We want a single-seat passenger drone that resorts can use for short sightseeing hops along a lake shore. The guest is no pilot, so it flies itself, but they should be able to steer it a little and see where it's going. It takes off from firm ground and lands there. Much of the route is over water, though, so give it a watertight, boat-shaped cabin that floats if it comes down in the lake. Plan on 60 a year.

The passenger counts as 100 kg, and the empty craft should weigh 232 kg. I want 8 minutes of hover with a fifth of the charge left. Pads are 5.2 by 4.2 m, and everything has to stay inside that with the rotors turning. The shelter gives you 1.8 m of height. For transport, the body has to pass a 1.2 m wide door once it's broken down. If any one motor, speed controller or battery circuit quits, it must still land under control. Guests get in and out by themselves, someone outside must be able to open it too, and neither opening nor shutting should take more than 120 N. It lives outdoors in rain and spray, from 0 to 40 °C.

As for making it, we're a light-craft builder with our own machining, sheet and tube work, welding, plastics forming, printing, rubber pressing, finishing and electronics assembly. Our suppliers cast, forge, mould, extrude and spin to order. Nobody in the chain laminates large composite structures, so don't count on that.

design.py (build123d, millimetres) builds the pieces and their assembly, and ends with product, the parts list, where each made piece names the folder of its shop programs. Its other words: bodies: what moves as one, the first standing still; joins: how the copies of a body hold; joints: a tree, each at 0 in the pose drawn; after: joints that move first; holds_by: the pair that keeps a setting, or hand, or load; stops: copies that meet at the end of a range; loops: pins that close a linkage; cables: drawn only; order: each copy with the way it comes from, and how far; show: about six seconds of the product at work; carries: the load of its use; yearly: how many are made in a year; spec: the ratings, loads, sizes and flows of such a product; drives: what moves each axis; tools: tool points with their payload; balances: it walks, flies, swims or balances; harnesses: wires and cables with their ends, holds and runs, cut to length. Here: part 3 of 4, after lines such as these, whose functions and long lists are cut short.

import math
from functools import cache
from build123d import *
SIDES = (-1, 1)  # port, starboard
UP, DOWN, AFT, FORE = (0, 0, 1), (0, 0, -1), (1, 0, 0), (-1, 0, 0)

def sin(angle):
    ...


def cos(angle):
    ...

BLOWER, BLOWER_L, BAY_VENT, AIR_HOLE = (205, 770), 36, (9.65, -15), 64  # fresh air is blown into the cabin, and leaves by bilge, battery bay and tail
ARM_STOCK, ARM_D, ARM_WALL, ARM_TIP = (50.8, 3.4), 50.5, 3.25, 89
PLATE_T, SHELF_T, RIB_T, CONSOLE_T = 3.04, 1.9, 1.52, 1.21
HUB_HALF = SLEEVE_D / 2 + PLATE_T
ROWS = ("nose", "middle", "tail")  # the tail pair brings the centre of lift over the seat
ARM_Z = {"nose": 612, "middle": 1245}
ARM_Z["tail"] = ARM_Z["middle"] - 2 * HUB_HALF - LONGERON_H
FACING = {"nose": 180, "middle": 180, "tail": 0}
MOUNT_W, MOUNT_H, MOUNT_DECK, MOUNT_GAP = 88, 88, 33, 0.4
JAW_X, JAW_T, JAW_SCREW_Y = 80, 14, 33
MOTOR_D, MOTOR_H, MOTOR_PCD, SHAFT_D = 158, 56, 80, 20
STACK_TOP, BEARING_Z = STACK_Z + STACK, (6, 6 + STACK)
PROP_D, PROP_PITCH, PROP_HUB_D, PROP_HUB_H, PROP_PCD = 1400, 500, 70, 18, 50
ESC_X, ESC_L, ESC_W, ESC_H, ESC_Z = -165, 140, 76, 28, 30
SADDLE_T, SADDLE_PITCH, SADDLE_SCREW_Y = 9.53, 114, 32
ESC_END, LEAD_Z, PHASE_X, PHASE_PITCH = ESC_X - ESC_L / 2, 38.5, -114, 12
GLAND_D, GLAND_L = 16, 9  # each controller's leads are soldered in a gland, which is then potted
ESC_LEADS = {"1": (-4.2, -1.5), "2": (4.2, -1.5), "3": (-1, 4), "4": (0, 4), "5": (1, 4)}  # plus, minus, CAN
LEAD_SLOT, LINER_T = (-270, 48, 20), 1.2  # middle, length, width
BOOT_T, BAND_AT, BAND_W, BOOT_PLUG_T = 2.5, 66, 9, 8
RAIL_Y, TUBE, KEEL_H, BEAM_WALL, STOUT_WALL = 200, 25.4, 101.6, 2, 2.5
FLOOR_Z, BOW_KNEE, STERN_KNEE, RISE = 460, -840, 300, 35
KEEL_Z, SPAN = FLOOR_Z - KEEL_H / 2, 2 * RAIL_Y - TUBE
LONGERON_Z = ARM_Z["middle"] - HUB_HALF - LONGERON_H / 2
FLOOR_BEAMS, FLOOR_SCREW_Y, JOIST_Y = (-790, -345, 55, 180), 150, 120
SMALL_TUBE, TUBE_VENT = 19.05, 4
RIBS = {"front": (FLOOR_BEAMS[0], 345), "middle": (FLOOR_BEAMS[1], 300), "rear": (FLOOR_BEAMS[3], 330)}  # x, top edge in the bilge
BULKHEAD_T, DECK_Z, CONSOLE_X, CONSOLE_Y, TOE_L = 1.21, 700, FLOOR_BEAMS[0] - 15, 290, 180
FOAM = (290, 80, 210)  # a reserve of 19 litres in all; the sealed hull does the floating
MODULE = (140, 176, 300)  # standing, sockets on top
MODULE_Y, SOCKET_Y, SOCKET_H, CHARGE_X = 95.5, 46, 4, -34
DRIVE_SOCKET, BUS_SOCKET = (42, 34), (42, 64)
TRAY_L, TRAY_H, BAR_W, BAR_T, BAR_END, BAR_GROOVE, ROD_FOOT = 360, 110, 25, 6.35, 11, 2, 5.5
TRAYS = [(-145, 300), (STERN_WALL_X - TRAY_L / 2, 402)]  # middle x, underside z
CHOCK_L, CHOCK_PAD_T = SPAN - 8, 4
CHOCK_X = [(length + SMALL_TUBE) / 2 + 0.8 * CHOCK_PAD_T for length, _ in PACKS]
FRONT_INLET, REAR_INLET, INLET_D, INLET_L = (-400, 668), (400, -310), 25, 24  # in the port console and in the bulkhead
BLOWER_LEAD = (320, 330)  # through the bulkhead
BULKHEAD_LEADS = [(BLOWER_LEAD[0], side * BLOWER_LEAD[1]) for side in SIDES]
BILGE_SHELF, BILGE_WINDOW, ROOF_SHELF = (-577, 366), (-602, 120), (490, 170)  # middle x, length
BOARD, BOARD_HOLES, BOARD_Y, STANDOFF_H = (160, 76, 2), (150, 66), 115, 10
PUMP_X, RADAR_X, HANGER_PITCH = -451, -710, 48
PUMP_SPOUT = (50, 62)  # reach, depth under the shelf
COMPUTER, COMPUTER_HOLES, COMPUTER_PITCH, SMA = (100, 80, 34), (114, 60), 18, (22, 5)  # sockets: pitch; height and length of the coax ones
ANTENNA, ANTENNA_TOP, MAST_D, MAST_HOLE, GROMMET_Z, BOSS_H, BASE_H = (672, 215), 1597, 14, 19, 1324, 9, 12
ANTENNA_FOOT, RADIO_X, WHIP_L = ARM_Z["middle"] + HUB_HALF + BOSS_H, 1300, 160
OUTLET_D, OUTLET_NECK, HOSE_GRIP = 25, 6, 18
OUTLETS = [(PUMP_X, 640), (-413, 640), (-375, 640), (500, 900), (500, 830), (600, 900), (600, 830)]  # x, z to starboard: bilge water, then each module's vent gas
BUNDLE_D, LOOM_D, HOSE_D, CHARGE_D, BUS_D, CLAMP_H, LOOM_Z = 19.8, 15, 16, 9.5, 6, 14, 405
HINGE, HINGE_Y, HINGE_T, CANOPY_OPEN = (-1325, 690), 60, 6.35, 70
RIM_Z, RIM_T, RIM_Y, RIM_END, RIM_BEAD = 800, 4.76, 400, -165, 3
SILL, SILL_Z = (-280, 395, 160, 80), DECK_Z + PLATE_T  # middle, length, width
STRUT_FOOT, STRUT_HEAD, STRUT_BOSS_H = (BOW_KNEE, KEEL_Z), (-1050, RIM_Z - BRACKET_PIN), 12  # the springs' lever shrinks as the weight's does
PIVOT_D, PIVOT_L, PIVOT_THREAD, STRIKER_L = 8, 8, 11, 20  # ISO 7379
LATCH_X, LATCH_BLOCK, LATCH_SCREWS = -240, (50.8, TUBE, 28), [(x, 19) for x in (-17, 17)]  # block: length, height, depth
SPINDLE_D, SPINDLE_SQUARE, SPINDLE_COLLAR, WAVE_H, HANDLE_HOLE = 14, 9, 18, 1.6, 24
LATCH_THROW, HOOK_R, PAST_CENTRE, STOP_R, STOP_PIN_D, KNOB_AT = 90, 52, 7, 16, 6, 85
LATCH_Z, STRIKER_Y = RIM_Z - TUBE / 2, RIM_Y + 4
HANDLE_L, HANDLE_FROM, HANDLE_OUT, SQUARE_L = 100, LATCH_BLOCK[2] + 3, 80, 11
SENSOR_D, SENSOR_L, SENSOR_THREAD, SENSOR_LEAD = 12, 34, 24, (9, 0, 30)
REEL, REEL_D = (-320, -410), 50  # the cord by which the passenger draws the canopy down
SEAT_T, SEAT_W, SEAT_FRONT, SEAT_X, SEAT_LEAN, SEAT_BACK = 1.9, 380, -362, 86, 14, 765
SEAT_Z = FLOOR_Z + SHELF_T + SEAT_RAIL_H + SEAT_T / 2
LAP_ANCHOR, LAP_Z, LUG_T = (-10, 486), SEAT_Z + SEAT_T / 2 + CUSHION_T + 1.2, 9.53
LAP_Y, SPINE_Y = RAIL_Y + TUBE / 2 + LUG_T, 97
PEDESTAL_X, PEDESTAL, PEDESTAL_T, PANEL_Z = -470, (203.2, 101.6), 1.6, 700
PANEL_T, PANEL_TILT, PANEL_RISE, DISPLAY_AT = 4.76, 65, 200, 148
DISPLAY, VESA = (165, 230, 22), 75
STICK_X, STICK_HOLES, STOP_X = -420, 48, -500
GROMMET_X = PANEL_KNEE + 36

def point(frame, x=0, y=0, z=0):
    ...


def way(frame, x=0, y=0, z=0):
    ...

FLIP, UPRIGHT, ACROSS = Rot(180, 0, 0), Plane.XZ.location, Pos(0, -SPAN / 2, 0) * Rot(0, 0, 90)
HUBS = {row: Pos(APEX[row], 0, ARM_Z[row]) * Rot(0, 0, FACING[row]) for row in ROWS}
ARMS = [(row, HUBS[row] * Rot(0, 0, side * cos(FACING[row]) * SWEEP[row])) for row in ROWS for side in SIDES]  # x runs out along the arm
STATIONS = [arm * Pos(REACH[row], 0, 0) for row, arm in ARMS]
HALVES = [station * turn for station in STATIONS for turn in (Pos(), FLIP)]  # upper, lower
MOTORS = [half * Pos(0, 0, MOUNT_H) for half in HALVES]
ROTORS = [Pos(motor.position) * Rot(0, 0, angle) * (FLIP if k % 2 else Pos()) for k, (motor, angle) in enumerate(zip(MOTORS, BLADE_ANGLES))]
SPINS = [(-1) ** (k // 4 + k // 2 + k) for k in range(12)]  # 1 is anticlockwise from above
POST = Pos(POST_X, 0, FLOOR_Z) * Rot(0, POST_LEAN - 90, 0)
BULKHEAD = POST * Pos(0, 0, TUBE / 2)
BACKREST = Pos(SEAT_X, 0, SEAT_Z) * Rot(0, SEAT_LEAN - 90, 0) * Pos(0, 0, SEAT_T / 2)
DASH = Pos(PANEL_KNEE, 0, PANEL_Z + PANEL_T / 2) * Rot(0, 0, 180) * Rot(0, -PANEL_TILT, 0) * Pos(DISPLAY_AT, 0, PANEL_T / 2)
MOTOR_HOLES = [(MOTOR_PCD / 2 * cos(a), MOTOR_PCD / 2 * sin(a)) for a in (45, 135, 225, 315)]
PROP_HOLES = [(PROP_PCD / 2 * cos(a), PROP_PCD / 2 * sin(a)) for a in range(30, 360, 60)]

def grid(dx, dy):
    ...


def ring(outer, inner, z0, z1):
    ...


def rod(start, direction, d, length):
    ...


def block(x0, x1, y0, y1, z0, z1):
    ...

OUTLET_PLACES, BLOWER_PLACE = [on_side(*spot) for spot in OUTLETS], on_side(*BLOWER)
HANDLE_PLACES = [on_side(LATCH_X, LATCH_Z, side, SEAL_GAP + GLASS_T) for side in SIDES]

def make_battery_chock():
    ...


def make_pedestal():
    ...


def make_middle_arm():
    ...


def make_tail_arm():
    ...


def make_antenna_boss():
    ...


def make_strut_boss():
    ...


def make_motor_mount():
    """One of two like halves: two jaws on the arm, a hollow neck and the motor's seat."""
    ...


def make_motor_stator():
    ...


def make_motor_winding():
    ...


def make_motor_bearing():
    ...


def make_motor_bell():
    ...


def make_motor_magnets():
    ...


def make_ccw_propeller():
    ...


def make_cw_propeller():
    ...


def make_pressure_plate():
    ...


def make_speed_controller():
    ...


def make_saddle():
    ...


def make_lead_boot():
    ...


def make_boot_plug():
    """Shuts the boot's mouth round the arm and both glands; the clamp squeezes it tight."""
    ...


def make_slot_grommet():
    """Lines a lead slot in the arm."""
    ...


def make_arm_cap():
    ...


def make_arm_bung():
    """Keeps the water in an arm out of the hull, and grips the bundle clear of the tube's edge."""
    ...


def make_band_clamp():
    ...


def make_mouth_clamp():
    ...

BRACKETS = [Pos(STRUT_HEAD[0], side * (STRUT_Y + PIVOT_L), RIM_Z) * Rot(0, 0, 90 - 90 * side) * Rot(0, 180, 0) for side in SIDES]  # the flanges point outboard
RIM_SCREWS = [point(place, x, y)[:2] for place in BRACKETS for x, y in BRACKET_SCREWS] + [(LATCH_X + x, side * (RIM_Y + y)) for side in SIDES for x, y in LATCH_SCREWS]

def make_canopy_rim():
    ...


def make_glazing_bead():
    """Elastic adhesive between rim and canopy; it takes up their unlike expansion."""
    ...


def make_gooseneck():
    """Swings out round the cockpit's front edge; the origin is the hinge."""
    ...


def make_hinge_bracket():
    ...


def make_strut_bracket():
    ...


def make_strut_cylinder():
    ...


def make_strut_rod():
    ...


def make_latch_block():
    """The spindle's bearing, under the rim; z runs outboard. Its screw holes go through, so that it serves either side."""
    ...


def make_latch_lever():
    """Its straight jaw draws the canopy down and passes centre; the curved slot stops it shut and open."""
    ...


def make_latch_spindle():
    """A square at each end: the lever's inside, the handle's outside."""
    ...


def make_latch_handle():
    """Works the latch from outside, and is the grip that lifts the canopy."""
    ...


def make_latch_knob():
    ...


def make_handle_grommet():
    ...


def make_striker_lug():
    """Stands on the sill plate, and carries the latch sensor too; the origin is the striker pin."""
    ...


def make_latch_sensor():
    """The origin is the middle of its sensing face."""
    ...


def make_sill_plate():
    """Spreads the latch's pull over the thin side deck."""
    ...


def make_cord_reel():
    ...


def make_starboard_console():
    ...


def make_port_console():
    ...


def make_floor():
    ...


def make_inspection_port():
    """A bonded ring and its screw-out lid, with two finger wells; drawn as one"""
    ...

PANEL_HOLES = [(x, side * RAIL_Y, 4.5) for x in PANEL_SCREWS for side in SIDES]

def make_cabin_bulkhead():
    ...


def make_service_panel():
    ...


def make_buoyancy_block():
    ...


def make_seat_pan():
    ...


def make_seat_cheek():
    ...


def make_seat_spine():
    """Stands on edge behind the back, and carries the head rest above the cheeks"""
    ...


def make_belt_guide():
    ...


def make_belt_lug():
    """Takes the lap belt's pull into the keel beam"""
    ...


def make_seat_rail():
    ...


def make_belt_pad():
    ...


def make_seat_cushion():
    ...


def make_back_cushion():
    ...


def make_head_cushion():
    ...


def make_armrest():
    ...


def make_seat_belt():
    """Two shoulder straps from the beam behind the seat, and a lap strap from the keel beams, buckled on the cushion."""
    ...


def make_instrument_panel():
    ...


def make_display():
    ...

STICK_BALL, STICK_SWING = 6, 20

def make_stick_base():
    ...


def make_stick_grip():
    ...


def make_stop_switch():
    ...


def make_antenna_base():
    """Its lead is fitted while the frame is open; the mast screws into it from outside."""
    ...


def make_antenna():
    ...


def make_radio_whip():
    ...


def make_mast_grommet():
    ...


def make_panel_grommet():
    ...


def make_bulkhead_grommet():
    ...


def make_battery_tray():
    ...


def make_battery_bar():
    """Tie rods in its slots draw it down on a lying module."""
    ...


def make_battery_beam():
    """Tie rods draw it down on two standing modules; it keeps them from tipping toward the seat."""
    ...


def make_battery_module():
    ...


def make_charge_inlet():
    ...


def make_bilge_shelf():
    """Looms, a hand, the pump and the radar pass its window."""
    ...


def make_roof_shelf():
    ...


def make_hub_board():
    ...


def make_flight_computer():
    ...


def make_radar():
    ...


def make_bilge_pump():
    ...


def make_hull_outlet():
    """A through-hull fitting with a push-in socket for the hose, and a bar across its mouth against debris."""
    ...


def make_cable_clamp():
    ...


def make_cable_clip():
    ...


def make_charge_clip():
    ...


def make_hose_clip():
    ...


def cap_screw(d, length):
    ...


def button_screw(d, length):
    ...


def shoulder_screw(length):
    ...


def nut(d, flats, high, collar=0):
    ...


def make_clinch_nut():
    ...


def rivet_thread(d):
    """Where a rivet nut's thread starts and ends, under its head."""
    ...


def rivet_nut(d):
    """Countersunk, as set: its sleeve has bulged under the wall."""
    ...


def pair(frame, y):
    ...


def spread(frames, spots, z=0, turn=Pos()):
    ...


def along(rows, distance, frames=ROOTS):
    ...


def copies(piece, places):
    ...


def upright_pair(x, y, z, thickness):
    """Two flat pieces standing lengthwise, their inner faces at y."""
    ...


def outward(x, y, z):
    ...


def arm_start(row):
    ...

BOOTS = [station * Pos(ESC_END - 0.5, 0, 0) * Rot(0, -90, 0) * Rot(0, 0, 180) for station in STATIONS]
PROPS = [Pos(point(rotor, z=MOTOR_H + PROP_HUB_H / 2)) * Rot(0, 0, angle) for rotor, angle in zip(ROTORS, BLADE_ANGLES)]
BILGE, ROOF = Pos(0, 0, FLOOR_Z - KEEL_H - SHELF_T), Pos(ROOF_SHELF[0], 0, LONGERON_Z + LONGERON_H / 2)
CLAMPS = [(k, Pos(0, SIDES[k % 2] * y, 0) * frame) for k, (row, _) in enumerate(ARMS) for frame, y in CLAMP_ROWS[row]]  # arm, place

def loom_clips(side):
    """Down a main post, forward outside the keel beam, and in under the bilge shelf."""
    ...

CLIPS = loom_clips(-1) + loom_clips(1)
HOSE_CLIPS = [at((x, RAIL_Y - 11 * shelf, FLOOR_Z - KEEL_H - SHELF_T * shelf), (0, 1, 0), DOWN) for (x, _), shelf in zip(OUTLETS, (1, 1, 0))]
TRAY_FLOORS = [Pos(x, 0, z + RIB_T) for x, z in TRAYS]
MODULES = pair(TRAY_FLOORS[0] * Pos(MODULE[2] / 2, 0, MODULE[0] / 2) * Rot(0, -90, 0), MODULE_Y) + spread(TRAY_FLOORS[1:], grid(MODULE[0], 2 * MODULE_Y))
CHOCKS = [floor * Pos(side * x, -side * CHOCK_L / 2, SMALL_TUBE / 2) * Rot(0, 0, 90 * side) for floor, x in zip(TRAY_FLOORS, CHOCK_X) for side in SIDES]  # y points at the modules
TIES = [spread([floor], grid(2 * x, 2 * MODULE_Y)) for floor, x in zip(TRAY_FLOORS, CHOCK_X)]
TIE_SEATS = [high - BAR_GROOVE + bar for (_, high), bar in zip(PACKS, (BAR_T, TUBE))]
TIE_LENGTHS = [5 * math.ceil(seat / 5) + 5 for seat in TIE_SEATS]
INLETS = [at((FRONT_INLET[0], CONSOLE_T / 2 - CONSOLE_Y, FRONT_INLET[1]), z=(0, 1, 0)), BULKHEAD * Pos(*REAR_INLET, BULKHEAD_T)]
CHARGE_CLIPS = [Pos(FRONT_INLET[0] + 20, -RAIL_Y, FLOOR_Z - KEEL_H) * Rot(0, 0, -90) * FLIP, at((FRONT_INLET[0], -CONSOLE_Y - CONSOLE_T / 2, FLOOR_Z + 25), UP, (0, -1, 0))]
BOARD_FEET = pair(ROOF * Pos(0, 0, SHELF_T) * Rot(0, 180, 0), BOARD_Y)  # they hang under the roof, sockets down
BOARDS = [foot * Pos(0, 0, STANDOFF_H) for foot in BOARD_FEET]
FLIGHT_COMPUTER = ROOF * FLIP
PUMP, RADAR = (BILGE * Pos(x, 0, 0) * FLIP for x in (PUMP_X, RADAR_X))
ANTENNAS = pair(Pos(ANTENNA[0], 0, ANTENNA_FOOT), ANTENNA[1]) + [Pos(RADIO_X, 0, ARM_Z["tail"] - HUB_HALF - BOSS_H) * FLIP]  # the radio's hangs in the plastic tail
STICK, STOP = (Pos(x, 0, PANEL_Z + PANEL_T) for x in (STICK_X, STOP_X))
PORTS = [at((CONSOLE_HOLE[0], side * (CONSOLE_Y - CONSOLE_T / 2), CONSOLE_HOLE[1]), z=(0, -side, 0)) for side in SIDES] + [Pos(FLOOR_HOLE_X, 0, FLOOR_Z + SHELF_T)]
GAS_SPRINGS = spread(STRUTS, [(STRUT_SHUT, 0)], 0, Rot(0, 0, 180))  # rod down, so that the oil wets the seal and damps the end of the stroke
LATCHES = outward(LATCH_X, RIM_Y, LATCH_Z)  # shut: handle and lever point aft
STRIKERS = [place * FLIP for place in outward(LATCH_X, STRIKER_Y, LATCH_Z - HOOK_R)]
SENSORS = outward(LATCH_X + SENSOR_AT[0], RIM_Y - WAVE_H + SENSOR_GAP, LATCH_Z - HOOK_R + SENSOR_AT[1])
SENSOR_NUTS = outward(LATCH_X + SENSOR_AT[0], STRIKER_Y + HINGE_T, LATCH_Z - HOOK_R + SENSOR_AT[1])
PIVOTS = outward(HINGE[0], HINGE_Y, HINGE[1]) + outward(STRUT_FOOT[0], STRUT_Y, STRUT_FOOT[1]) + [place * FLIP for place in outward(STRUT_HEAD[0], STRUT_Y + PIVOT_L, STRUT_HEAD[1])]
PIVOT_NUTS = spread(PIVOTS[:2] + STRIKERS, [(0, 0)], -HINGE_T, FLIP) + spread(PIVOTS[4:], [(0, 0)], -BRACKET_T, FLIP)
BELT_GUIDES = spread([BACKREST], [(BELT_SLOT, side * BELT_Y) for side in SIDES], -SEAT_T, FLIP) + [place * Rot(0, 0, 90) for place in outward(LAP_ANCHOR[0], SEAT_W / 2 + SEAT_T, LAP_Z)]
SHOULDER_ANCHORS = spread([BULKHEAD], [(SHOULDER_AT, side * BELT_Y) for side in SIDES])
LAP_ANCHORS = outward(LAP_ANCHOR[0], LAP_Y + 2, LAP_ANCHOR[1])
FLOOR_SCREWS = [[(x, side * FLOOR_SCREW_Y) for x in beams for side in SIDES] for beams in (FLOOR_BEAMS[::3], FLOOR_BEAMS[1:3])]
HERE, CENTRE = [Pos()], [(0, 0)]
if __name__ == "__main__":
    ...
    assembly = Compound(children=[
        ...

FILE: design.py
        *copies(make_middle_arm(), along(["middle"], arm_start, ARMS)),  # Middle arm
        *copies(make_tail_arm(), along(["tail"], arm_start, ARMS)),  # Tail arm
        *copies(make_arm_cap(), spread(STATIONS, [(ARM_TIP, 0)], 0, Plane.YZ.location)),  # Arm cap
        *copies(make_arm_bung(), spread(along(ROWS, arm_start), CENTRE, 0, Plane.YZ.location)),  # Arm bung
        *copies(make_motor_mount(), HALVES),  # Motor mount
        *copies(rod((0, 0, 0), (0, 0, 1), 6, 12), spread(HALVES, [(-JAW_X, 0)], MOUNT_DECK - 12)),  # Mount dowel
        *copies(cap_screw(6, 45), spread(HALVES, [(side * JAW_X, JAW_SCREW_Y) for side in SIDES], MOUNT_DECK)),  # Mount screw
        *copies(make_motor_stator(), MOTORS),  # Motor stator
        *copies(make_motor_winding(), MOTORS),  # Motor winding
        *copies(make_motor_bearing(), [motor * Pos(0, 0, z) for motor in MOTORS for z in BEARING_Z]),  # Motor bearing
        *copies(make_motor_bell(), ROTORS),  # Motor bell
        *copies(make_motor_magnets(), ROTORS),  # Motor magnets
        *copies(cap_screw(6, 16), spread(MOTORS, MOTOR_HOLES, -7, FLIP)),  # Motor screw
        *copies(make_ccw_propeller(), [place for place, spin in zip(PROPS, SPINS) if spin > 0]),  # CCW propeller
        *copies(make_cw_propeller(), [place for place, spin in zip(PROPS, SPINS) if spin < 0]),  # CW propeller
        *copies(make_pressure_plate(), spread(ROTORS, CENTRE, MOTOR_H + PROP_HUB_H)),  # Pressure plate
        *copies(button_screw(6, 30), spread(ROTORS, PROP_HOLES, MOTOR_H + PROP_HUB_H + PLATE_T)),  # Propeller screw
        *copies(make_saddle(), spread(STATIONS, [(ESC_X - (SADDLE_PITCH + SADDLE_T) / 2, 0)], 0, Plane.YZ.location)),  # Inner saddle
        *copies(make_saddle(), spread(STATIONS, [(ESC_X + (SADDLE_PITCH - SADDLE_T) / 2, 0)], 0, Plane.YZ.location)),  # Outer saddle
        *copies(make_speed_controller(), spread(HALVES, [(ESC_X, 0)], ESC_Z)),  # Speed controller
        *copies(cap_screw(4, 12), spread(spread(HALVES, [(ESC_X, 0)]), grid(SADDLE_PITCH, 2 * SADDLE_SCREW_Y), ESC_Z + 4)),  # Controller screw
        *copies(make_slot_grommet(), spread(HALVES, [(LEAD_SLOT[0], 0)])),  # Slot grommet
        *copies(make_boot_plug(), BOOTS),  # Boot plug
        *copies(make_lead_boot(), BOOTS),  # Lead boot
        *copies(make_mouth_clamp(), spread(BOOTS, CENTRE, 0, Rot(0, 0, 90))),  # Mouth clamp
        *copies(make_band_clamp(), spread(BOOTS, CENTRE, BAND_AT)),  # Band clamp
        Pos(0, 0, RIM_Z) * make_canopy_rim(),  # Canopy rim-1
        Pos() * make_glazing_bead(),  # Glazing bead-1
        *copies(make_gooseneck(), upright_pair(HINGE[0], HINGE_Y + 0.3, HINGE[1], HINGE_T)),  # Gooseneck
        *copies(make_hinge_bracket(), upright_pair(HINGE[0], HINGE_Y - HINGE_T, HINGE[1], HINGE_T)),  # Hinge bracket
        *copies(make_sill_plate(), pair(Pos(SILL[0], 0, DECK_Z), SILL[1])),  # Sill plate
        *copies(make_strut_boss(), spread(PIVOTS[2:4], CENTRE, -STRUT_BOSS_H)),  # Strut boss
        *copies(make_strut_bracket(), BRACKETS),  # Strut bracket
        *copies(button_screw(5, 12), spread(HERE, RIM_SCREWS, RIM_Z + RIM_T)),  # Bracket screw
        *copies(make_strut_cylinder(), GAS_SPRINGS),  # Strut cylinder
        *copies(make_strut_rod(), GAS_SPRINGS),  # Strut rod
        *copies(shoulder_screw(PIVOT_L), PIVOTS),  # Pivot screw
        *copies(nut(6, 10, 3), PIVOT_NUTS),  # Jam nut
        *copies(make_striker_lug(), upright_pair(LATCH_X, STRIKER_Y, LATCH_Z - HOOK_R, HINGE_T)),  # Striker lug
        *copies(shoulder_screw(STRIKER_L), STRIKERS),  # Striker pin
        *copies(make_latch_sensor(), SENSORS),  # Latch sensor
        *copies(nut(SENSOR_D, 17, 4), SENSOR_NUTS),  # Sensor nut
        *copies(make_latch_block(), LATCHES),  # Latch block
        *copies(rod((0, 0, 0), UP, STOP_PIN_D, 16), spread(LATCHES, [(-STOP_R, 0)], -8)),  # Stop pin
        *copies(make_latch_lever(), upright_pair(LATCH_X, RIM_Y - WAVE_H - HINGE_T, LATCH_Z, HINGE_T)),  # Latch lever
        *copies(ring(21, SPINDLE_D + 0.3, -WAVE_H, 0), LATCHES),  # Latch spring
        *copies(make_latch_spindle(), LATCHES),  # Latch spindle
        *copies(make_latch_handle(), LATCHES),  # Latch handle
        *copies(cap_screw(5, 50), spread(LATCHES, CENTRE, HANDLE_OUT + 2)),  # Handle screw
        *copies(nut(8, 13, 6.8, 2.4), spread(LATCHES, CENTRE, -WAVE_H - HINGE_T, FLIP)),  # Latch nut
        *copies(make_latch_knob(), spread(LATCHES, [(KNOB_AT, 0)], -WAVE_H - HINGE_T, FLIP)),  # Latch knob
        *copies(make_handle_grommet(), outward(*point(HANDLE_PLACES[1]))),  # Handle grommet
        Pos(*REEL, SILL_Z) * make_cord_reel(),  # Cord reel-1
        Rot(0, 0, -90) * make_port_console(),  # Port console-1
        Rot(0, 0, 90) * make_starboard_console(),  # Starboard console-1
        *copies(make_buoyancy_block(), [place for x in (-630, -20) for place in pair(Pos(x, 0, 585), CONSOLE_Y + (CONSOLE_T + FOAM[1]) / 2)]),  # Buoyancy block
        *copies(make_armrest(), pair(Pos(90, 0, DECK_Z), CONSOLE_Y + 40)),  # Armrest
        Pos() * make_floor(),  # Floor-1
        *copies(make_inspection_port(), PORTS),  # Inspection port
        *copies(button_screw(6, 16), spread(HERE, FLOOR_SCREWS[0], FLOOR_Z + SHELF_T)),  # Floor screw
        *copies(rivet_nut(6), spread(HERE, [(x, side * FLOOR_SCREW_Y) for x in FLOOR_BEAMS for side in SIDES], FLOOR_Z) + spread(TIES[0] + TIES[1], CENTRE, SMALL_TUBE)),  # Rivet nut
        *copies(rivet_nut(4), spread([BULKHEAD], PANEL_HOLES)),  # Panel rivet nut
        *copies(rivet_nut(8), SHOULDER_ANCHORS),  # Belt rivet nut
        BULKHEAD * make_cabin_bulkhead(),  # Cabin bulkhead-1
        *copies(make_bulkhead_grommet(), spread([BULKHEAD], BULKHEAD_LEADS)),  # Bulkhead grommet
        BULKHEAD * Pos(0, 0, BULKHEAD_T) * make_service_panel(),  # Service panel-1
        *copies(button_screw(4, 12), spread([BULKHEAD], PANEL_HOLES, 2 * BULKHEAD_T)),  # Panel screw
        *copies(make_seat_rail(), [Pos(x, 0, FLOOR_Z + SHELF_T) * Rot(0, 0, 90) for x in FLOOR_BEAMS[1:3]]),  # Seat rail
        Pos() * make_seat_pan(),  # Seat pan-1
        *copies(make_seat_cheek(), upright_pair(0, SEAT_W / 2, 0, SEAT_T)),  # Seat cheek
        *copies(make_seat_spine(), [BACKREST * Pos(0, 0, -SEAT_T) * FLIP * place for place in upright_pair(0, SPINE_Y, 0, PLATE_T)]),  # Seat spine
        *copies(make_belt_guide(), BELT_GUIDES),  # Belt guide
        *copies(button_screw(6, 25), spread(HERE, FLOOR_SCREWS[1], SEAT_Z + SEAT_T / 2)),  # Seat screw
        Pos(0, 0, SEAT_Z + SEAT_T / 2) * make_seat_cushion(),  # Seat cushion-1
        BACKREST * make_back_cushion(),  # Back cushion-1
        BACKREST * make_head_cushion(),  # Head cushion-1
        Pos() * make_seat_belt(),  # Seat belt-1
        *copies(make_belt_pad(), SHOULDER_ANCHORS + LAP_ANCHORS),  # Belt pad
        *copies(button_screw(8, 20), spread(SHOULDER_ANCHORS, CENTRE, PLATE_T + 2)),  # Belt screw
        *copies(make_belt_lug(), upright_pair(LAP_ANCHOR[0], LAP_Y - LUG_T, LAP_ANCHOR[1], LUG_T)),  # Belt lug
        *copies(button_screw(8, 16), spread(LAP_ANCHORS, CENTRE, PLATE_T)),  # Lap screw
        Pos(PEDESTAL_X, 0, FLOOR_Z + SHELF_T) * Rot(0, -90, 0) * make_pedestal(),  # Pedestal-1
        Pos() * make_instrument_panel(),  # Instrument panel-1
        DASH * make_display(),  # Display-1
        *copies(button_screw(4, 12), spread([DASH], grid(VESA, VESA), -PANEL_T, FLIP)),  # Display screw
        Pos(GROMMET_X, 0, PANEL_Z) * make_panel_grommet(),  # Panel grommet-1
        STICK * make_stick_base(),  # Stick base-1
        STICK * Pos(0, 0, STICK_BALL) * make_stick_grip(),  # Stick grip-1
        *copies(button_screw(4, 8), spread([STICK], grid(STICK_HOLES, STICK_HOLES), 3)),  # Stick screw
        STOP * make_stop_switch(),  # Stop switch-1
        *copies(make_battery_tray(), [Pos(x, 0, z) * Rot(0, 0, 90) for x, z in TRAYS]),  # Battery tray
        *copies(make_battery_chock(), CHOCKS),  # Battery chock
        *copies(block(0, CHOCK_L, 0, CHOCK_PAD_T, -6, 9), spread(CHOCKS, [(0, SMALL_TUBE / 2)])),  # Chock pad
        *copies(make_battery_module(), MODULES),  # Battery module
        *copies(make_battery_bar(), pair(TRAY_FLOORS[0] * Pos(0, 0, TIE_SEATS[0] - BAR_T), MODULE_Y)),  # Battery bar
        *copies(make_battery_beam(), pair(TRAY_FLOORS[1] * Pos(-CHOCK_X[1] - BAR_END, 0, TIE_SEATS[1] - TUBE / 2), MODULE_Y)),  # Battery beam
        *copies(rod((0, 0, 0), DOWN, 6, TIE_LENGTHS[0]), spread(TIES[0], CENTRE, ROD_FOOT + TIE_LENGTHS[0])),  # Short tie rod
        *copies(rod((0, 0, 0), DOWN, 6, TIE_LENGTHS[1]), spread(TIES[1], CENTRE, ROD_FOOT + TIE_LENGTHS[1])),  # Long tie rod
        *copies(nut(6, 10, 5.2, 1.8), [place for ties, seat in zip(TIES, TIE_SEATS) for place in spread(ties, CENTRE, seat)]),  # Tie nut
        BILGE * make_bilge_shelf(),  # Bilge shelf-1
        ROOF * make_roof_shelf(),  # Roof shelf-1
        *copies(ring(4.2, 3, 0, STANDOFF_H), spread(BOARD_FEET, grid(*BOARD_HOLES))),  # Standoff
        *copies(make_hub_board(), BOARDS),  # Hub board
        *copies(button_screw(3, 6), spread(BOARDS, grid(*BOARD_HOLES), BOARD[2])),  # Board screw
        FLIGHT_COMPUTER * make_flight_computer(),  # Flight computer-1
        *copies(button_screw(4, 8), spread([FLIGHT_COMPUTER], grid(*COMPUTER_HOLES), 3)),  # Computer screw
        *copies(make_clinch_nut(), spread([FLIGHT_COMPUTER], grid(*COMPUTER_HOLES), -SHELF_T, FLIP)),  # Clinch nut
        *copies(make_antenna_boss(), spread(ANTENNAS, CENTRE, -BOSS_H)),  # Antenna boss
        *copies(make_antenna_base(), ANTENNAS),  # Antenna base

        *copies(make_antenna(), spread(ANTENNAS[:2], CENTRE, BASE_H)),  # Antenna
        ANTENNAS[2] * Pos(0, 0, BASE_H) * make_radio_whip(),  # Radio whip-1
        *copies(make_mast_grommet(), spread(ANTENNAS[:2], CENTRE, GROMMET_Z - ANTENNA_FOOT)),  # Mast grommet
        *copies(make_charge_inlet(), INLETS),  # Charge inlet
        *copies(nut(INLET_D, 30, 4), [inlet * Pos(0, 0, -wall) * FLIP for inlet, wall in zip(INLETS, (CONSOLE_T, BULKHEAD_T))]),  # Inlet nut
        *copies(make_charge_clip(), CHARGE_CLIPS),  # Charge clip
        RADAR * make_radar(),  # Radar-1
        PUMP * make_bilge_pump(),  # Bilge pump-1
        *copies(button_screw(4, 10), spread([PUMP, RADAR], [(0, side * HANGER_PITCH / 2) for side in SIDES], -SHELF_T, FLIP)),  # Hanger screw
        OUTLET_PLACES[0] * make_hull_outlet(),  # Bilge outlet-1
        *copies(make_hull_outlet(), OUTLET_PLACES[1:]),  # Gas outlet
        *copies(make_cable_clamp(), [place for _, place in CLAMPS]),  # Cable clamp
        *copies(make_cable_clip(), CLIPS),  # Cable clip
        *copies(make_hose_clip(), HOSE_CLIPS),  # Hose clip
    ])


# ---- Wiring
# 88.8 V (100.8 V charged), twelve rails: each battery module holds two independent strings, one for each drive of its arm. A string feeds its
#   150 V speed controller through its own contactor, an 80 A slow fuse and an SB175 plug (175 A, 600 V), on 16 mm2 silicone wire that bears 80 A in the bundle:
#   65 A in hover, 83 A while it lands with one drive out (the fuse holds 88 A for hours), 141 A for seconds.
#   Each controller drives its motor by three 16 mm2 leads, 93 A rated, and takes its speed by its own screened CAN cable from its string's gateway, which listens to both channels.
# Charging, 14 A a module on 2.5 mm2 behind its 16 A fuse, comes from two capped inlets in the cabin, which are dead unless a charger answers.
# 12 V, two rails, 3 A each at most: channel A (port board) and channel B (starboard board) share no supply, bus, plug or loom, and either flies the craft.
#   One string of each module feeds each rail through a converter and a diode. Both channels reach the flight computer (0.85 A), the stick and the stop switch.
#   A also serves the radar and the bilge pump (1.5 A), B the display (0.7 A) and the cabin blower (0.7 A); pump and blower are switched by MOSFETs.
# STOP: each pole of the stop switch puts 12 V on its channel's line, and the contactors open only when both lines are high.
#   A 10k resistor across each pole keeps 1 V on the line, so that its board reports a break or a short; neither cuts lift.
# LATCHED: an inductive sensor at each canopy hook (port on A, starboard on B, 15 mA) goes high when the hook is home. The drives arm only with both high,
#   and a broken lead reads as open. A latch that opens stops the rotors on the ground; in the air it calls for a landing, and cuts no lift.
def plug(copy, by, frame, spot=(0, 0, 0), out=UP, **more):
    return {"on": copy, "by": by, "at": point(frame, *spot), "out": way(frame, *out), **more}


def hold(frame, spot=(0, 0, 0), direction=AFT, **how):
    return {**how, "at": point(frame, *spot), "along": way(frame, *direction)}


def run(lengths, first, *stops):
    """Ends, holds and points in turn, with the free length after each end or hold."""
    lengths, steps = iter(lengths), [first]
    for stop in stops:
        if isinstance(steps[-1], str):
            steps.append(next(lengths))
        steps.append(stop)
    return steps


# Free lengths
TAIL_LENGTH, PHASE_LENGTH, COMPUTER_LENGTHS = 120, 48, (195, 165)
LATCH_LENGTHS = (150, 150, 101, 101, 390, 111, 111, 111, 120)
MODULE_LENGTHS = [(480, 515, 470, 500), (515, 480, 500, 470)]  # from each board to the rear modules
ARM_LENGTHS = {"nose": (120, 150, 66, 168, 285, 545, 436), "middle": (160, 170, 285, 295, 420, 741), "tail": (140, 150, 145, 390, 515, 596)}  # power plugs, signal plugs, then from hold to hold
PACK_FORKS = {"nose": (0, 0, 465), "middle": (55, 0, 490), "tail": (50, 0, 468)}  # where a module's leads gather
SOCKET_Z = MODULE[2] + SOCKET_H
BUS = [("GND", "black"), ("CANH", "yellow"), ("CANL", "green"), ("STOP", "white")]
BUS_PINS = {"board": "12346", "M12 5": "23451", "M8 5": "1534"}  # 12 V, then as in BUS; CANopen order, with STOP on the spare pin


def arm_harness(k):
    """Crimped on the bench. Signal plugs and power contacts pass the socket; the contacts then latch into their housings, and are released when an arm comes off."""
    (row, arm), side, module, pack, fitted = ARMS[k], SIDES[k % 2], MODULES[k], f"Battery module-{k + 1}", f"@arm {k + 1}"
    clamps = {f"clamp {n + 1}": hold(place, (0, 0, CLAMP_H), by=f"Cable clamp-{n + 1}", after=fitted) for n, (owner, place) in enumerate(CLAMPS) if owner == k}
    to_power, to_signal, *spans = ARM_LENGTHS[row]
    turn = side * cos(FACING[row])
    into_arm = [point(HUBS[row], -30, 24 * turn, -34), point(HUBS[row], -2, 27 * turn, -5), point(arm, 55), point(arm, 130)]
    ends, runs, wires, cables = {}, [{"via": run(spans, "pack", *clamps, *into_arm, "bung", "tip"), "cover": "orange braid"}], [], []
    for m, level, hand in ((2 * k, "upper", side), (2 * k + 1, "lower", -side)):
        late = {"after": fitted, "keyed": "red for the upper drive, grey for the lower"}
        cup = ESC_END - GLAND_L
        ends[level] = plug(f"Speed controller-{m + 1}", "solder", HALVES[m], (cup, 0, LEAD_Z), FORE, pins={pin: point(HALVES[m], cup, u, LEAD_Z + v) for pin, (u, v) in ESC_LEADS.items()})
        ends[f"{level} power"] = plug(pack, "SB175", module, (0, hand * SOCKET_Y, SOCKET_Z), row=(0, 1, 0), amps=175, fitted_in_place=True, **late)
        ends[f"{level} signal"] = plug(pack, "M8 3", module, (DRIVE_SOCKET[0], hand * DRIVE_SOCKET[1], SOCKET_Z), **late)
        runs += [[f"{level} power", to_power, "pack"], [f"{level} signal", to_signal, "pack"]]
        runs.append([level, TAIL_LENGTH, point(HALVES[m], LEAD_SLOT[0], 0, 25), point(HALVES[m], LEAD_SLOT[0] - 34, 0, 9), "tip"])
        wires += [[f"{net}{m + 1}", f"{level} power.{pin}", f"{level}.{pin}", f"16 mm2 {colour} silicone 600 V", 80] for pin, net, colour in ((1, "PLUS", "red"), (2, "MINUS", "black"))]
        cables.append({"kind": "3x0.14 screened twisted cable", "d": 3.6, "from": f"{level} signal", "to": level,
                       "cores": [[f"DRIVE{m + 1}_{net}", str(n + 1), str(n + 3), colour, 0.05] for n, (net, colour) in enumerate(BUS[:3])]})
    holds = {**clamps, "pack": hold(module, PACK_FORKS[row], UP if row == "nose" else (0.6, 0, 0.8)), "tip": hold(STATIONS[k], (LEAD_SLOT[0] - 80, 0, 0)),
             "bung": hold(arm, (arm_start(row) + 4, 0, 0), by=f"Arm bung-{k + 1}", after=f"Arm bung-{k + 1}")}  # sealant fills the gaps between the wires here
    return {"name": f"Arm {k + 1}", "after": f"Speed controller-{2 * k + 2}", "ends": ends, "holds": holds, "runs": runs, "wires": wires, "cables": cables}


def phase_harness(m):
    across = way(HALVES[m], y=1)
    ends = {"motor": plug(f"Motor stator-{m + 1}", "lead", MOTORS[m], (-MOTOR_D / 2 - 5, 0, 5), FORE, row=across, pitch=PHASE_PITCH),
            "driver": plug(f"Speed controller-{m + 1}", "bullet", HALVES[m], (PHASE_X, 0, ESC_Z + 22), row=across, pitch=PHASE_PITCH, amps=170, mm2=16)}
    wires = [[f"{phase}{m + 1}", f"motor.{n}", f"driver.{n}", "16 mm2 black silicone 600 V", 93] for n, phase in enumerate("UVW", 1)]
    return {"name": f"Phases {m + 1}", "after": f"@drive {m + 1}", "ends": ends, "runs": [["motor", PHASE_LENGTH, "driver"]], "wires": wires}


def board_end(channel, port):
    return {"board": f"Hub board-{channel + 1}", "ref": f"J{port}", "keyed": "numbered sleeve"}


def module_end(channel, k):
    return plug(f"Battery module-{k + 1}", "M12 5", MODULES[k], (BUS_SOCKET[0], SIDES[channel] * BUS_SOCKET[1], SOCKET_Z), keyed="numbered sleeve")


def bus_cable(port, unit, end, amps):
    """12 V and CAN from a board's port to one unit; only the modules get the stop line."""
    pins = zip([(f"OUT{port}", "red"), *BUS], BUS_PINS["board"], BUS_PINS[end["by"]], (amps, amps, 0.05, 0.05, 0.05))
    cores = [[net, here, there, colour, load] for (net, colour), here, there, load in pins]
    return {"kind": f"{len(cores)}x0.34 screened twisted cable", "d": BUS_D, "from": f"J{port}", "to": unit, "cores": cores}


def bus_harness(name, channel, port, amps, end, length):
    return {"name": f"{name} {'AB'[channel]}", "after": "Flight computer-1", "ends": {f"J{port}": board_end(channel, port), "unit": end},
            "runs": [[f"J{port}", length, "unit"]], "cables": [bus_cable(port, "unit", end, amps)]}


def clip_holds(piece, places, first=0):
    return {f"clip {n + 1}": hold(place, (0, 0, CLAMP_H), by=f"{piece}-{n + 1}") for n, place in enumerate(places, first)}


def loom(channel):
    """From one board to the cockpit, down its own side of the hull."""
    side, floor = SIDES[channel], {"after": "@floor", "keyed": "numbered sleeve"}
    riser = lambda x: [x, side * 20, FLOOR_Z]
    units = {  # port, amps, end, lengths above and below, points on the way
        "module 1": (1, 3, module_end(channel, 0), (155, 120)[channel], (275, 255)[channel]),
        "module 2": (2, 3, module_end(channel, 1), (120, 155)[channel], (255, 275)[channel]),
        "stick": (8, 0.05, plug("Stick base-1", "M8 5", STICK, (0, side * 10, -40), DOWN, **floor), (160, 130)[channel], 320, riser(STOP_X)),
        "stop": (10, 0.05, plug("Stop switch-1", "JST PA 2", STOP, (0, side * 3.2, -32), DOWN, row=AFT, **floor), (175, 145)[channel], 340, riser(STOP_X - 20)),
    }
    if side < 0:
        units["radar"] = (9, 0.2, plug("Radar-1", "M8 5", RADAR, out=DOWN), 130, 185)
        units["pump"] = (11, 1.5, plug("Bilge pump-1", "M8 2", PUMP, out=DOWN), 130, 150)
    else:
        units["display"] = (9, 0.7, plug("Display-1", "M8 5", DASH, (-DISPLAY[0] / 2, 0, 13), FORE, **floor), 160, 400, riser(GROMMET_X), [GROMMET_X, 0, PANEL_Z])
    places, x = loom_clips(side), BILGE_WINDOW[0] + 22
    clips = clip_holds("Cable clip", places, channel * len(places))
    *outside, under = clips
    holds = {**clips, "roof": hold(Pos(410, side * 185, 1085), direction=(-0.4, side * 0.5, -0.77)), "bilge": hold(Pos(x + 14, side * 26, 395), direction=(0.5, 0, 0.87))}
    runs = [{"via": run((140, 141, 141, 141, 158, 86, 129, 129, 129, 129, 129, 210, 140), "roof", *outside, [x + 12, side * 238, 385], [x, side * 210, 340], under, [x, side * 60, 340], "bilge"), "cover": "braid"}]
    ends, wires, cables = {}, [], []
    for unit, (port, amps, end, above, below, *points) in units.items():
        ends |= {f"J{port}": board_end(channel, port), unit: end}
        runs += [[f"J{port}", above, "roof"], ["bilge", below, *points, unit]]
        if back := {10: "STOP", 11: "SWITCHED"}.get(port):
            wires += [[net, f"J{port}.{pin}", f"{unit}.{pin}", f"AWG22 {colour}", amps] for pin, net, colour in ((1, f"OUT{port}", "red"), (2, back, "white"))]
        else:
            cables.append(bus_cable(port, unit, end, amps))
    return {"name": f"Loom {'AB'[channel]}", "after": "Flight computer-1", "ends": ends, "holds": holds, "runs": runs, "wires": wires, "cables": cables}


def blower_harness():
    ends = {"board": board_end(1, 11), "blower": plug("Cabin blower-1", "lead", BLOWER_PLACE, (0, 0, -BLOWER_L), DOWN, row=UP, pitch=3)}
    holds = {f"tape {x}": hold(POST, (x, RAIL_Y, -TUBE / 2 - 2), FORE, by="tape", on="Main post-2") for x in (560, 420)}
    wires = [[net, f"board.{pin}", f"blower.{pin}", f"AWG22 {colour}", 0.7] for pin, net, colour in ((1, "OUT11", "red"), (2, "SWITCHED", "white"))]
    via = run((220, 141, 330), "board", *holds, point(BULKHEAD, *BLOWER_LEAD, -25), point(BULKHEAD, *BLOWER_LEAD, 25), "blower")
    return {"name": "Blower", "after": "Cabin blower-1", "ends": ends, "holds": holds, "runs": [{"via": via, "cover": "sleeve"}], "wires": wires}


def latch_harness(channel):
    """From a latch sensor aft along the side deck, through the bulkhead and up the main post."""
    side, n, hole = SIDES[channel], channel + 1, BULKHEAD_LEADS[channel]
    ends = {"board": board_end(channel, 12), "sensor": plug(f"Latch sensor-{n}", "lead", SENSORS[channel], SENSOR_LEAD, AFT)}
    beam = {"longeron": hold(Pos(465, side * (SPAN / 2 - 2), LONGERON_Z - 30), direction=FORE, by="tape", on=f"Longeron-{n}")}
    post = {f"post {x}": hold(POST, (x, side * (RAIL_Y - 7), -TUBE / 2 - 2), FORE, by="tape", on=f"Main post-{n}") for x in (600, 500, 400)}
    deck = {f"deck {x}": hold(Pos(x, side * y, DECK_Z + 2), direction=FORE, by="tape", on=f"{('Port', 'Starboard')[channel]} console-1") for x, y in ((180, 395), (70, 405), (-40, 415), (-150, 425))}
    via = run(LATCH_LENGTHS, "board", *beam, *post, point(BULKHEAD, *hole, -25), point(BULKHEAD, *hole, 25), [240, side * 385, 725], *deck, "sensor")
    cores = [[net, str(pin), str(pin), colour, 0.05] for pin, net, colour in ((1, "OUT12", "brown"), (2, "GND", "blue"), (3, "LATCHED", "black"))]
    return {"name": f"Latch {'AB'[channel]}", "after": "Inlet nut-2", "ends": ends, "holds": {**beam, **post, **deck}, "runs": [via],
            "cables": [{"kind": "3x0.14 PUR cable", "d": 3.2, "from": "board", "to": "sensor", "cores": cores}]}


def coax_harness(k, socket, out, lengths, *tapes):
    """From an antenna's base to the flight computer, taped at (copy, place, direction)."""
    ends = {"base": plug(f"Antenna base-{k + 1}", "lead", ANTENNAS[k], (0, 8 * out, BASE_H / 2), (0, out, 0)),
            "computer": plug("Flight computer-1", "SMA", FLIGHT_COMPUTER, (COMPUTER[0] / 2 + SMA[1], socket * COMPUTER_PITCH, SMA[0]), AFT, keyed="numbered sleeve")}
    holds = {f"tape {n + 1}": hold(Pos(spot), direction=direction, by="tape", on=copy) for n, (copy, spot, direction) in enumerate(tapes)}
    return {"name": f"Antenna {k + 1}", "after": f"Antenna base-{k + 1}", "ends": ends, "holds": holds, "runs": [run(lengths, "base", *holds, "computer")],
            "cables": [{"kind": "coax RG316", "d": 2.6, "from": "base", "to": "computer"}]}


def antenna_harness(k):
    side = SIDES[k]
    return coax_harness(k, -side, -side, (140, 185), ("Middle hub plate-2", (ANTENNA[0] - 45, side * 90, ARM_Z["middle"] + HUB_HALF + 1.6), (-0.8, -side * 0.6, 0)))


def radio_harness():
    tapes = [("Longeron-2", (x, SPAN / 2 - 1.6, LONGERON_Z + 15), FORE) for x in (990, 850, 710)]
    return coax_harness(2, 0, -1, (200, 295, 141, 141, 265), ("Tail hub plate-1", (RADIO_X - 130, 120, ARM_Z["tail"] - HUB_HALF - 1.6), FORE), *tapes)


def charge_harness(n, modules, after, fork, lengths, spans, **clips):
    """A pair of wires from an inlet to each module of one tray."""
    pins = {str(pin + 1): point(INLETS[n], 7 * cos(45 * pin), 7 * sin(45 * pin), -INLET_L) for pin in range(2 * len(modules))}
    ends, runs, wires = {"inlet": plug(f"Charge inlet-{n + 1}", "solder", INLETS[n], (0, 0, -INLET_L), DOWN, pins=pins)}, [{"via": run(spans, "fork", *clips, "inlet"), "cover": "tape"}], []
    for m, (k, length) in enumerate(zip(modules, lengths)):
        ends[f"module {k + 1}"] = plug(f"Battery module-{k + 1}", "M12 power 2", MODULES[k], (CHARGE_X, -SOCKET_Y, SOCKET_Z), keyed="numbered sleeve")
        runs.append([f"module {k + 1}", length, "fork"])
        wires += [[f"CHARGE{k + 1}{sign}", f"inlet.{2 * m + pin}", f"module {k + 1}.{pin}", f"2.5 mm2 {colour} silicone 600 V", 14] for pin, sign, colour in ((1, "+", "red"), (2, "-", "black"))]
    return {"name": f"Charge {n + 1}", "after": after, "ends": ends, "holds": {**clips, "fork": hold(Pos(fork), direction=(0, -1, 0))}, "runs": runs, "wires": wires}


def hose(n, lengths, *points):
    """From the bilge pump or a module's burst disc to its own outlet; the first three pass under the keel beam."""
    if n == 0:
        name, kind, outlet, start = "Bilge hose", "PU hose", "Bilge outlet-1", plug("Bilge pump-1", "fitting", PUMP, (0, HOSE_GRIP - PUMP_SPOUT[0], PUMP_SPOUT[1]), (0, -1, 0))
    else:
        name, kind, outlet, start = f"Vent hose {n}", "PTFE hose", f"Gas outlet-{n}", plug(f"Battery module-{n}", "fitting", MODULES[n - 1], (CHARGE_X, SOCKET_Y, SOCKET_Z - HOSE_GRIP))
    clips, x = clip_holds("Hose clip", HOSE_CLIPS[n:n + 1], n), OUTLETS[n][0]
    ends = {"start": start, "outlet": plug(outlet, "fitting", OUTLET_PLACES[n], (0, 0, -OUTLET_NECK), DOWN)}
    via = run(lengths, "start", *points, *clips, *[[x, 325, 420], [x, 335, 570]] * len(clips), "outlet")
    return {"name": name, "after": outlet, "ends": ends, "holds": clips, "runs": [via], "cables": [{"kind": kind, "d": HOSE_D, "from": "start", "to": "outlet"}]}


harnesses = [
    *[arm_harness(k) for k in range(6)],
    *[phase_harness(m) for m in range(12)],
    *[loom(channel) for channel in range(2)],
    *[bus_harness(f"Module {k + 1}", channel, k + 1, 3, module_end(channel, k), length) for channel in range(2) for k, length in enumerate(MODULE_LENGTHS[channel], 2)],
    *[bus_harness("Computer", channel, 7, 0.85, plug("Flight computer-1", "M8 5", FLIGHT_COMPUTER, (0, -side * COMPUTER_PITCH, COMPUTER[2] + SOCKET_H), keyed="numbered sleeve"), length)
      for channel, side, length in zip(range(2), SIDES, COMPUTER_LENGTHS)],
    *[antenna_harness(k) for k in range(2)],
    radio_harness(),
    blower_harness(),
    *[latch_harness(channel) for channel in range(2)],
    charge_harness(0, range(2), "@Port side", (-380, -178, 344), (56, 265), (22, 200, 210), **clip_holds("Charge clip", CHARGE_CLIPS)),
    charge_harness(1, range(2, 6), "Inlet nut-2", (400, -215, 810), (125, 320, 140, 325), (140,)),
    hose(0, (171, 475)),
    hose(1, (320, 475), [-385, 30, 315]),
    hose(2, (140, 465)),
    hose(3, (620,), [335, 50, 830], [345, 210, 845]),
    hose(4, (385,)),
    hose(5, (590,), [470, 50, 835], [480, 210, 850]),
    hose(6, (350,)),
]


# ---- Product
def named(piece, count, group=0):
    """The names of a piece's copies, count at a time."""
    return [f"{piece}-{group * count + k + 1}" for k in range(count)]


def made(material, finish, *pieces):
    return {piece: {"folder": piece.lower().replace(" ", "_"), "material": material, "finish": finish} for piece in pieces}


def bought(name, finish, material, grams, **more):
    return {"bought": name, "finish": finish, "material": material, "grams": grams, **more}


def tapped(spots, d, z0, z1):
    return [{"male": False, "d": d, "pitch": {4: 0.7, 5: 0.8, 6: 1, 8: 1.25, SENSOR_D: 1, INLET_D: 1.5}[d], "from": [x, y, z0], "to": [x, y, z1]} for x, y in spots]


def stud(d, length, pitch=1, top=0):
    return [{"male": True, "d": d, "pitch": pitch, "from": [0, 0, top], "to": [0, 0, top - length]}]


def joined(how, ones, others):
    return [[a, b, how] for a in ones for b in others]


def listed(names):
    return [names] if isinstance(names, str) else names


def put(names, direction=UP, travel=100):
    return {"put": listed(names), "from": list(direction), "travel": travel}


def led(names, *moves):
    return {"put": listed(names), "path": [list(move) for move in moves]}


def group(name, first, *steps):
    return {"group": name, "steps": [{"put": [first]}, *steps]}


TURQUOISE, RED, BLACK = "#17d0ea paint", "#e01e55 paint", "#161618 anodised"
AL, SHEET, HARD = "aluminium 6061-T6", "aluminium 5052-H32", "aluminium 7075-T6"
SIDE_NAMES = ("Port", "Starboard")
SHELLS = [f"{side} shell-1" for side in SIDE_NAMES]
FAIRINGS = [f"{side} {kind}" for kind in ("nose fairing", "arm cuff", "tail fairing", "bow fairing", "stern fairing") for side in SIDE_NAMES]
SEAL_NAMES = named("Arm seal", 6) + named("Bow seal", 2) + named("Stern seal", 2)
SOCKETS = named("Nose socket", 2) + named("Upper socket", 2) + named("Tail socket", 2)
RIB_NAMES = [f"{name.title()} rib-1" for name in RIBS]
OUTLET_NAMES = ["Bilge outlet-1"] + named("Gas outlet", 6)
ARM_TUBES = [name for row in ROWS for name in named(f"{row.title()} arm", 2)]
ROTOR_NAMES = [f"{row} {side.lower()} {level} rotor" for row in ROWS for side in SIDE_NAMES for level in ("upper", "lower")]
PROP_NAMES = [f"{'CCW' if spin > 0 else 'CW'} propeller-{SPINS[:k + 1].count(spin)}" for k, spin in enumerate(SPINS)]
HOLDERS = {**dict(zip(named("Cable clamp", len(CLAMPS)), (place for _, place in CLAMPS))), **dict(zip(named("Cable clip", len(CLIPS)), CLIPS)), **dict(zip(named("Hose clip", 3), HOSE_CLIPS)), "Charge clip-1": CHARGE_CLIPS[0]}
MOTOR = "brushless outrunner motor 158 x 56, stator 143 x 25, 36N42P, 35 rpm/V, 150 V, 7.2 kW rated, 11 kW peak, IP56"
GAS_STRUT = "stainless gas spring 8/19, stroke 316, 150 N, end damped, with 55 N friction stop"
JOYSTICK = "dual-channel three-axis Hall joystick with climb rocker, spring centred, two CAN ports, 12 V 0.5 W"

pieces = {
    **made("ASA", TURQUOISE, "Port shell", "Starboard shell", "Tail cone", "Tail cap", *FAIRINGS[:2], *FAIRINGS[4:]),
    **made("ASA", "black plastic", *FAIRINGS[2:4]),
    **made("ASA", "#17d0ea plastic", "Keel strap", "Roof strap"),
    **made("acrylic", "clear", "Canopy"),
    **made(AL, TURQUOISE, "Keel beam", "Bow beam", "Stern beam", "Longeron", "Main post", "Stern post", "Floor beam", "Shoulder beam", "Cross tube", "Hub web", "Arm sleeve", "Bow sleeve", "Stern sleeve",
           "Nose hub plate", "Middle hub plate", "Tail hub plate", "Bow bulkhead", "Bow brace", "Stern bulkhead", "Front rib", "Middle rib", "Rear rib", "Hinge bracket",
           "Floor joist", "Battery chock", "Antenna boss", "Strut boss", "Fishplate", "Belt lug"),
    **made(AL, "aluminium", "Battery bar", "Battery beam", "Belt pad"),
    **made(SHEET, TURQUOISE, "Battery tray", "Bilge shelf", "Roof shelf"),
    **made(AL, BLACK, "Arm collar", "Motor mount", "Pressure plate", "Strut bracket", "Latch block", "Latch lever"),
    **made(HARD, BLACK, "Nose arm", "Middle arm", "Tail arm", "Nose socket", "Upper socket", "Tail socket", "Leg strut"),
    **made("alloy steel 42CrMo4", "#161618 paint", "Skid"),
    "Inner saddle": {"folder": "saddle", "material": AL, "finish": "#e6d9a0 anodised"},
    "Outer saddle": {"folder": "saddle", "material": AL, "finish": BLACK},
    **made("rubber EPDM", "black rubber", "Lead boot", "Boot plug", "Arm bung", "Bow seal", "Stern seal"),
    **made("foam", "black rubber", "Arm seal"),
    **made(AL, TURQUOISE, "Canopy rim", "Gooseneck", "Pedestal", "Sill plate", "Striker lug"),
    **made(SHEET, TURQUOISE, "Port console", "Starboard console", "Floor", "Instrument panel", "Cabin bulkhead", "Service panel"),
    **made(SHEET, RED, "Seat pan", "Seat cheek"),
    **made(AL, RED, "Seat rail", "Seat spine"),
    **made("foam", "#e01e55 plastic", "Seat cushion", "Back cushion", "Head cushion"),
    **made("foam", "#1c2a3a plastic", "Armrest"),
    **made("foam", "white plastic", "Buoyancy block"),
    **made("FR4", "green plastic", "Hub board"),
    "Motor stator": bought(MOTOR, BLACK, AL, 1050, threads=tapped(MOTOR_HOLES, 6, 0, 10)),
    "Motor winding": bought(MOTOR, "copper", "copper", 500),
    "Motor bearing": bought(MOTOR, "steel", "bearing steel 100Cr6", 69),
    "Motor bell": bought(MOTOR, BLACK, AL, 660, threads=tapped(PROP_HOLES, 6, MOTOR_H, MOTOR_H - 11)),
    "Motor magnets": bought(MOTOR, "chrome", "mild steel S235", 255),
    "CCW propeller": bought("carbon propeller 1400 x 500, anticlockwise", "#2a2a2e paint", "carbon fibre", 480),
    "CW propeller": bought("carbon propeller 1400 x 500, clockwise", "#2a2a2e paint", "carbon fibre", 480),
    "Speed controller": bought("sealed sensorless speed controller with a potting gland, 150 V, 120 A rated, 200 A peak, isolated CAN", BLACK, AL, 540),
    "Battery module": bought("sealed metal-cased lithium battery module with burst disc, two independent strings 24S 88.8 V 13.5 Ah, each with protection BMS, thermistors, 80 A slow fuse, contactor, precharge, SB175 socket, "
                             "dual CAN gateway and isolated 12 V 3 A converter with ORing diode; switched charge input with 16 A fuse", "dark grey paint", AL, 13600),
    "Flight computer": bought("triple-redundant flight computer with damped IMUs, barometers, two GNSS receivers, radio, and two isolated supply and CAN ports, 12 V 10 W", BLACK, AL, 380),
    "Display": bought("10 inch touch display with arming key, VESA 75, CAN, 12 V 8 W", "light grey plastic", "ABS", 650, threads=tapped(grid(VESA, VESA), 4, 0, 9)),
    "Stick base": bought(JOYSTICK, "black plastic", "PA6-GF30", 180),
    "Stick grip": bought(JOYSTICK, "black plastic", "PA6-GF30", 110),
    "Stop switch": bought("guarded two-action stop switch M16 x 1, two normally open poles with 10k monitoring resistors, latching, 12 V 3 A", "red plastic", "PA6", 45, threads=stud(16, 8)),
    "Antenna": bought("GNSS helix antenna on a screw-in mast, M8 coaxial stud", "black plastic", "ABS", 75, threads=stud(8, 8, 1.25)),
    "Radio whip": bought("screw-in 900 MHz whip antenna for command and telemetry, M8 coaxial stud", "black plastic", "ABS", 20, threads=stud(8, 8, 1.25)),
    "Antenna base": bought("antenna base with M8 coaxial socket, M6 stud and coax lead", "chrome", "brass C360", 18, threads=stud(6, 8) + tapped(CENTRE, 8, BASE_H, BASE_H - 9)),
    "Radar": bought("radar altimeter 24 GHz, CAN, 12 V 2 W", "black plastic", "ABS", 110, threads=tapped([(0, side * HANGER_PITCH / 2) for side in SIDES], 4, 0, 10)),
    "Bilge pump": bought("bilge pump with water sensor and check valve, 12 V 18 W", "white plastic", "ABS", 280, threads=tapped([(0, side * HANGER_PITCH / 2) for side in SIDES], 4, 0, 10)),
    **{piece: bought("through-hull fitting with push-in socket for 16 mm tube", "aluminium", AL, 22) for piece in ("Bilge outlet", "Gas outlet")},
    "Cabin blower": bought("waterproof vent fan with louvre for a 64 hole, 12 V 8 W, 60 m3/h", "#17d0ea plastic", "ASA", 90),
    "Inspection port": bought("screw-out deck plate with its ring, for a 125 hole", "#17d0ea plastic", "ABS", 85),
    **{f"{side} bedding": bought("elastic polyurethane marine adhesive", "#1590b0 plastic", "rubber", 380) for side in SIDE_NAMES},
    "Canopy seal": bought("self-adhesive hollow D seal of soft EPDM sponge 10 x 6.3, 30 N a metre", "#1590b0 plastic", "foam", 60),
    "Chock pad": bought("self-adhesive EPDM strip 15 x 4", "black rubber", "rubber EPDM", 25),
    "Glazing bead": bought("polyurethane glazing adhesive", "#1590b0 plastic", "rubber", 70),
    "Handle grommet": bought("EPDM sleeve grommet 18 x 24 x 12", "black rubber", "rubber EPDM", 3),
    "Slot grommet": bought("EPDM oblong grommet for a 48 x 20 slot", "black rubber", "rubber EPDM", 1.5),
    "Bay vent": bought("louvred vent for a 64 hole", "#17d0ea plastic", "ASA", 14),
    "Mast grommet": bought("EPDM sleeve grommet 14 x 19 x 32", "black rubber", "rubber EPDM", 6),
    "Socket grommet": bought("EPDM edge bush for a 50 bore", "black rubber", "rubber EPDM", 10),
    **{piece: bought(f"EPDM grommet 18 for a 24 hole in {wall} sheet", "black rubber", "rubber EPDM", 2) for piece, wall in (("Panel grommet", PANEL_T), ("Bulkhead grommet", BULKHEAD_T))},
    "Charge inlet": bought("capped 8-pole charge inlet M25 x 1.5 with solder cups, 250 V 16 A, IP67", "black plastic", "PA6-GF30", 45, threads=stud(INLET_D, 12, 1.5)),
    "Inlet nut": bought("panel nut M25 x 1.5", "chrome", "brass C360", 10, threads=tapped(CENTRE, INLET_D, 0, 4)),
    "Cap nut": bought("flanged bonding nut M4", "stainless steel", "stainless steel 304", 2.2, threads=tapped(CENTRE, 4, 0, -7)),
    "Latch handle": bought("L-handle 100 with 9 square socket", BLACK, AL, 80),
    "Latch spindle": bought("door spindle 14 with two 9 squares, M8 stud and M5 hole", "stainless steel", "stainless steel 304", 55,
                            threads=stud(8, 12, 1.25, -WAVE_H - 6) + tapped(CENTRE, 5, HANDLE_FROM + SQUARE_L, HANDLE_FROM + SQUARE_L - 14)),
    "Latch knob": bought("tapered knob 24 with M6 stud and locking patch", "black plastic", "PA6", 12, threads=stud(6, 6)),
    "Latch sensor": bought("flush inductive sensor M12 x 1 x 34, factor 1, range 6 mm on all metals, PNP normally open, 10 to 30 V 15 mA, IP67, with side lead", "stainless steel", "stainless steel 304", 18,
                           threads=stud(SENSOR_D, SENSOR_THREAD, top=SENSOR_THREAD)),
    "Sensor nut": bought("thin lock nut M12 x 1", "stainless steel", "stainless steel 304", 4, threads=tapped(CENTRE, SENSOR_D, 0, 4)),
    "Cord reel": bought("spring reel with 1.5 m of 4 mm cord", "black plastic", "PA6", 70),
    "Belt guide": bought("nylon guide for 50 mm webbing", "#4a1420 plastic", "PA6", 3),
    **{piece: bought(f"countersunk knurled rivet nut M{d}", "stainless steel", "stainless steel 304", grams, set=True, threads=tapped(CENTRE, d, *rivet_thread(d)))
       for piece, d, grams in (("Panel rivet nut", 4, 1.2), ("Rivet nut", 6, 3.8), ("Belt rivet nut", 8, 6))},
    "Seat belt": bought("four-point seat belt, 50 mm webbing, with anchor plates", "#4a1420 plastic", "fabric", 900),
    "Strut cylinder": bought(GAS_STRUT, "stainless steel", "stainless steel 316", 250),
    "Strut rod": bought(GAS_STRUT, "chrome", "stainless steel 316", 150),
    "Arm cap": bought("barbed rubber plug for 2 inch tube", "black rubber", "rubber EPDM", 12),
    "Leg plug": bought("barbed rubber plug for 1 3/8 inch tube", "black rubber", "rubber EPDM", 6),
    "Band clamp": bought("worm-drive hose clamp 60-80 x 9", "stainless steel", "stainless steel 304", 20),
    "Mouth clamp": bought("worm-drive hose clamp 90-110 x 9", "stainless steel", "stainless steel 304", 26),
    "Cable clamp": bought("bonded cable clamp 20 with latching loop", "black plastic", "PA6", 6),
    "Hose clip": bought("bonded hose clip 16 with latching loop", "black plastic", "PA6", 4),
    "Charge clip": bought("bonded cable clip 10 with latching loop", "black plastic", "PA6", 3),
    "Cable clip": bought("bonded cable clip 15 with latching loop", "black plastic", "PA6", 4),
    "Pivot screw": bought("shoulder screw 8 x 8, M6, with locking patch", "stainless steel", "stainless steel 304", 10, threads=stud(6, PIVOT_THREAD)),
    "Striker pin": bought("shoulder screw 8 x 20, M6, with locking patch", "stainless steel", "stainless steel 304", 15, threads=stud(6, PIVOT_THREAD)),
    "Latch spring": bought("wave spring washer 14.3 x 21, free height 2.6", "stainless steel", "stainless spring steel 301", 0.8),
    **{piece: {"bought": f"{size} with locking patch", "finish": "stainless steel"} for size, kinds in {
        "ISO4762 M4x12": ["Controller screw"], "ISO4762 M5x12": ["Socket screw"], "ISO4762 M5x50": ["Handle screw"], "ISO4762 M6x16": ["Motor screw"], "ISO4762 M6x25": ["Collar screw"], "ISO4762 M6x45": ["Mount screw"],
        "ISO7380 M3x6": ["Board screw"], "ISO7380 M4x8": ["Stick screw", "Computer screw"], "ISO7380 M4x10": ["Hanger screw"], "ISO7380 M4x12": ["Display screw", "Panel screw", "Cap screw"],
        "ISO7380 M5x12": ["Bracket screw"], "ISO7380 M6x10": ["Leg screw"], "ISO7380 M6x16": ["Floor screw", "Sleeve screw"], "ISO7380 M6x20": ["Locking screw"],
        "ISO7380 M6x25": ["Seat screw"], "ISO7380 M6x30": ["Propeller screw"], "ISO7380 M8x16": ["Lap screw"], "ISO7380 M8x20": ["Belt screw"],
        f"ROD M6x{TIE_LENGTHS[0]}": ["Short tie rod"], f"ROD M6x{TIE_LENGTHS[1]}": ["Long tie rod"]}.items() for piece in kinds},
    **{piece: {"bought": size, "finish": "stainless steel"} for piece, size in {
        "Tie nut": "ISO7040 M6", "Latch nut": "ISO7040 M8", "Jam nut": "ISO4035 M6", "Mount dowel": "ISO2338 6x12", "Stop pin": "ISO2338 6x16", "Clinch nut": "CLINCH M4", "Standoff": "STANDOFF M3x10"}.items()},
}
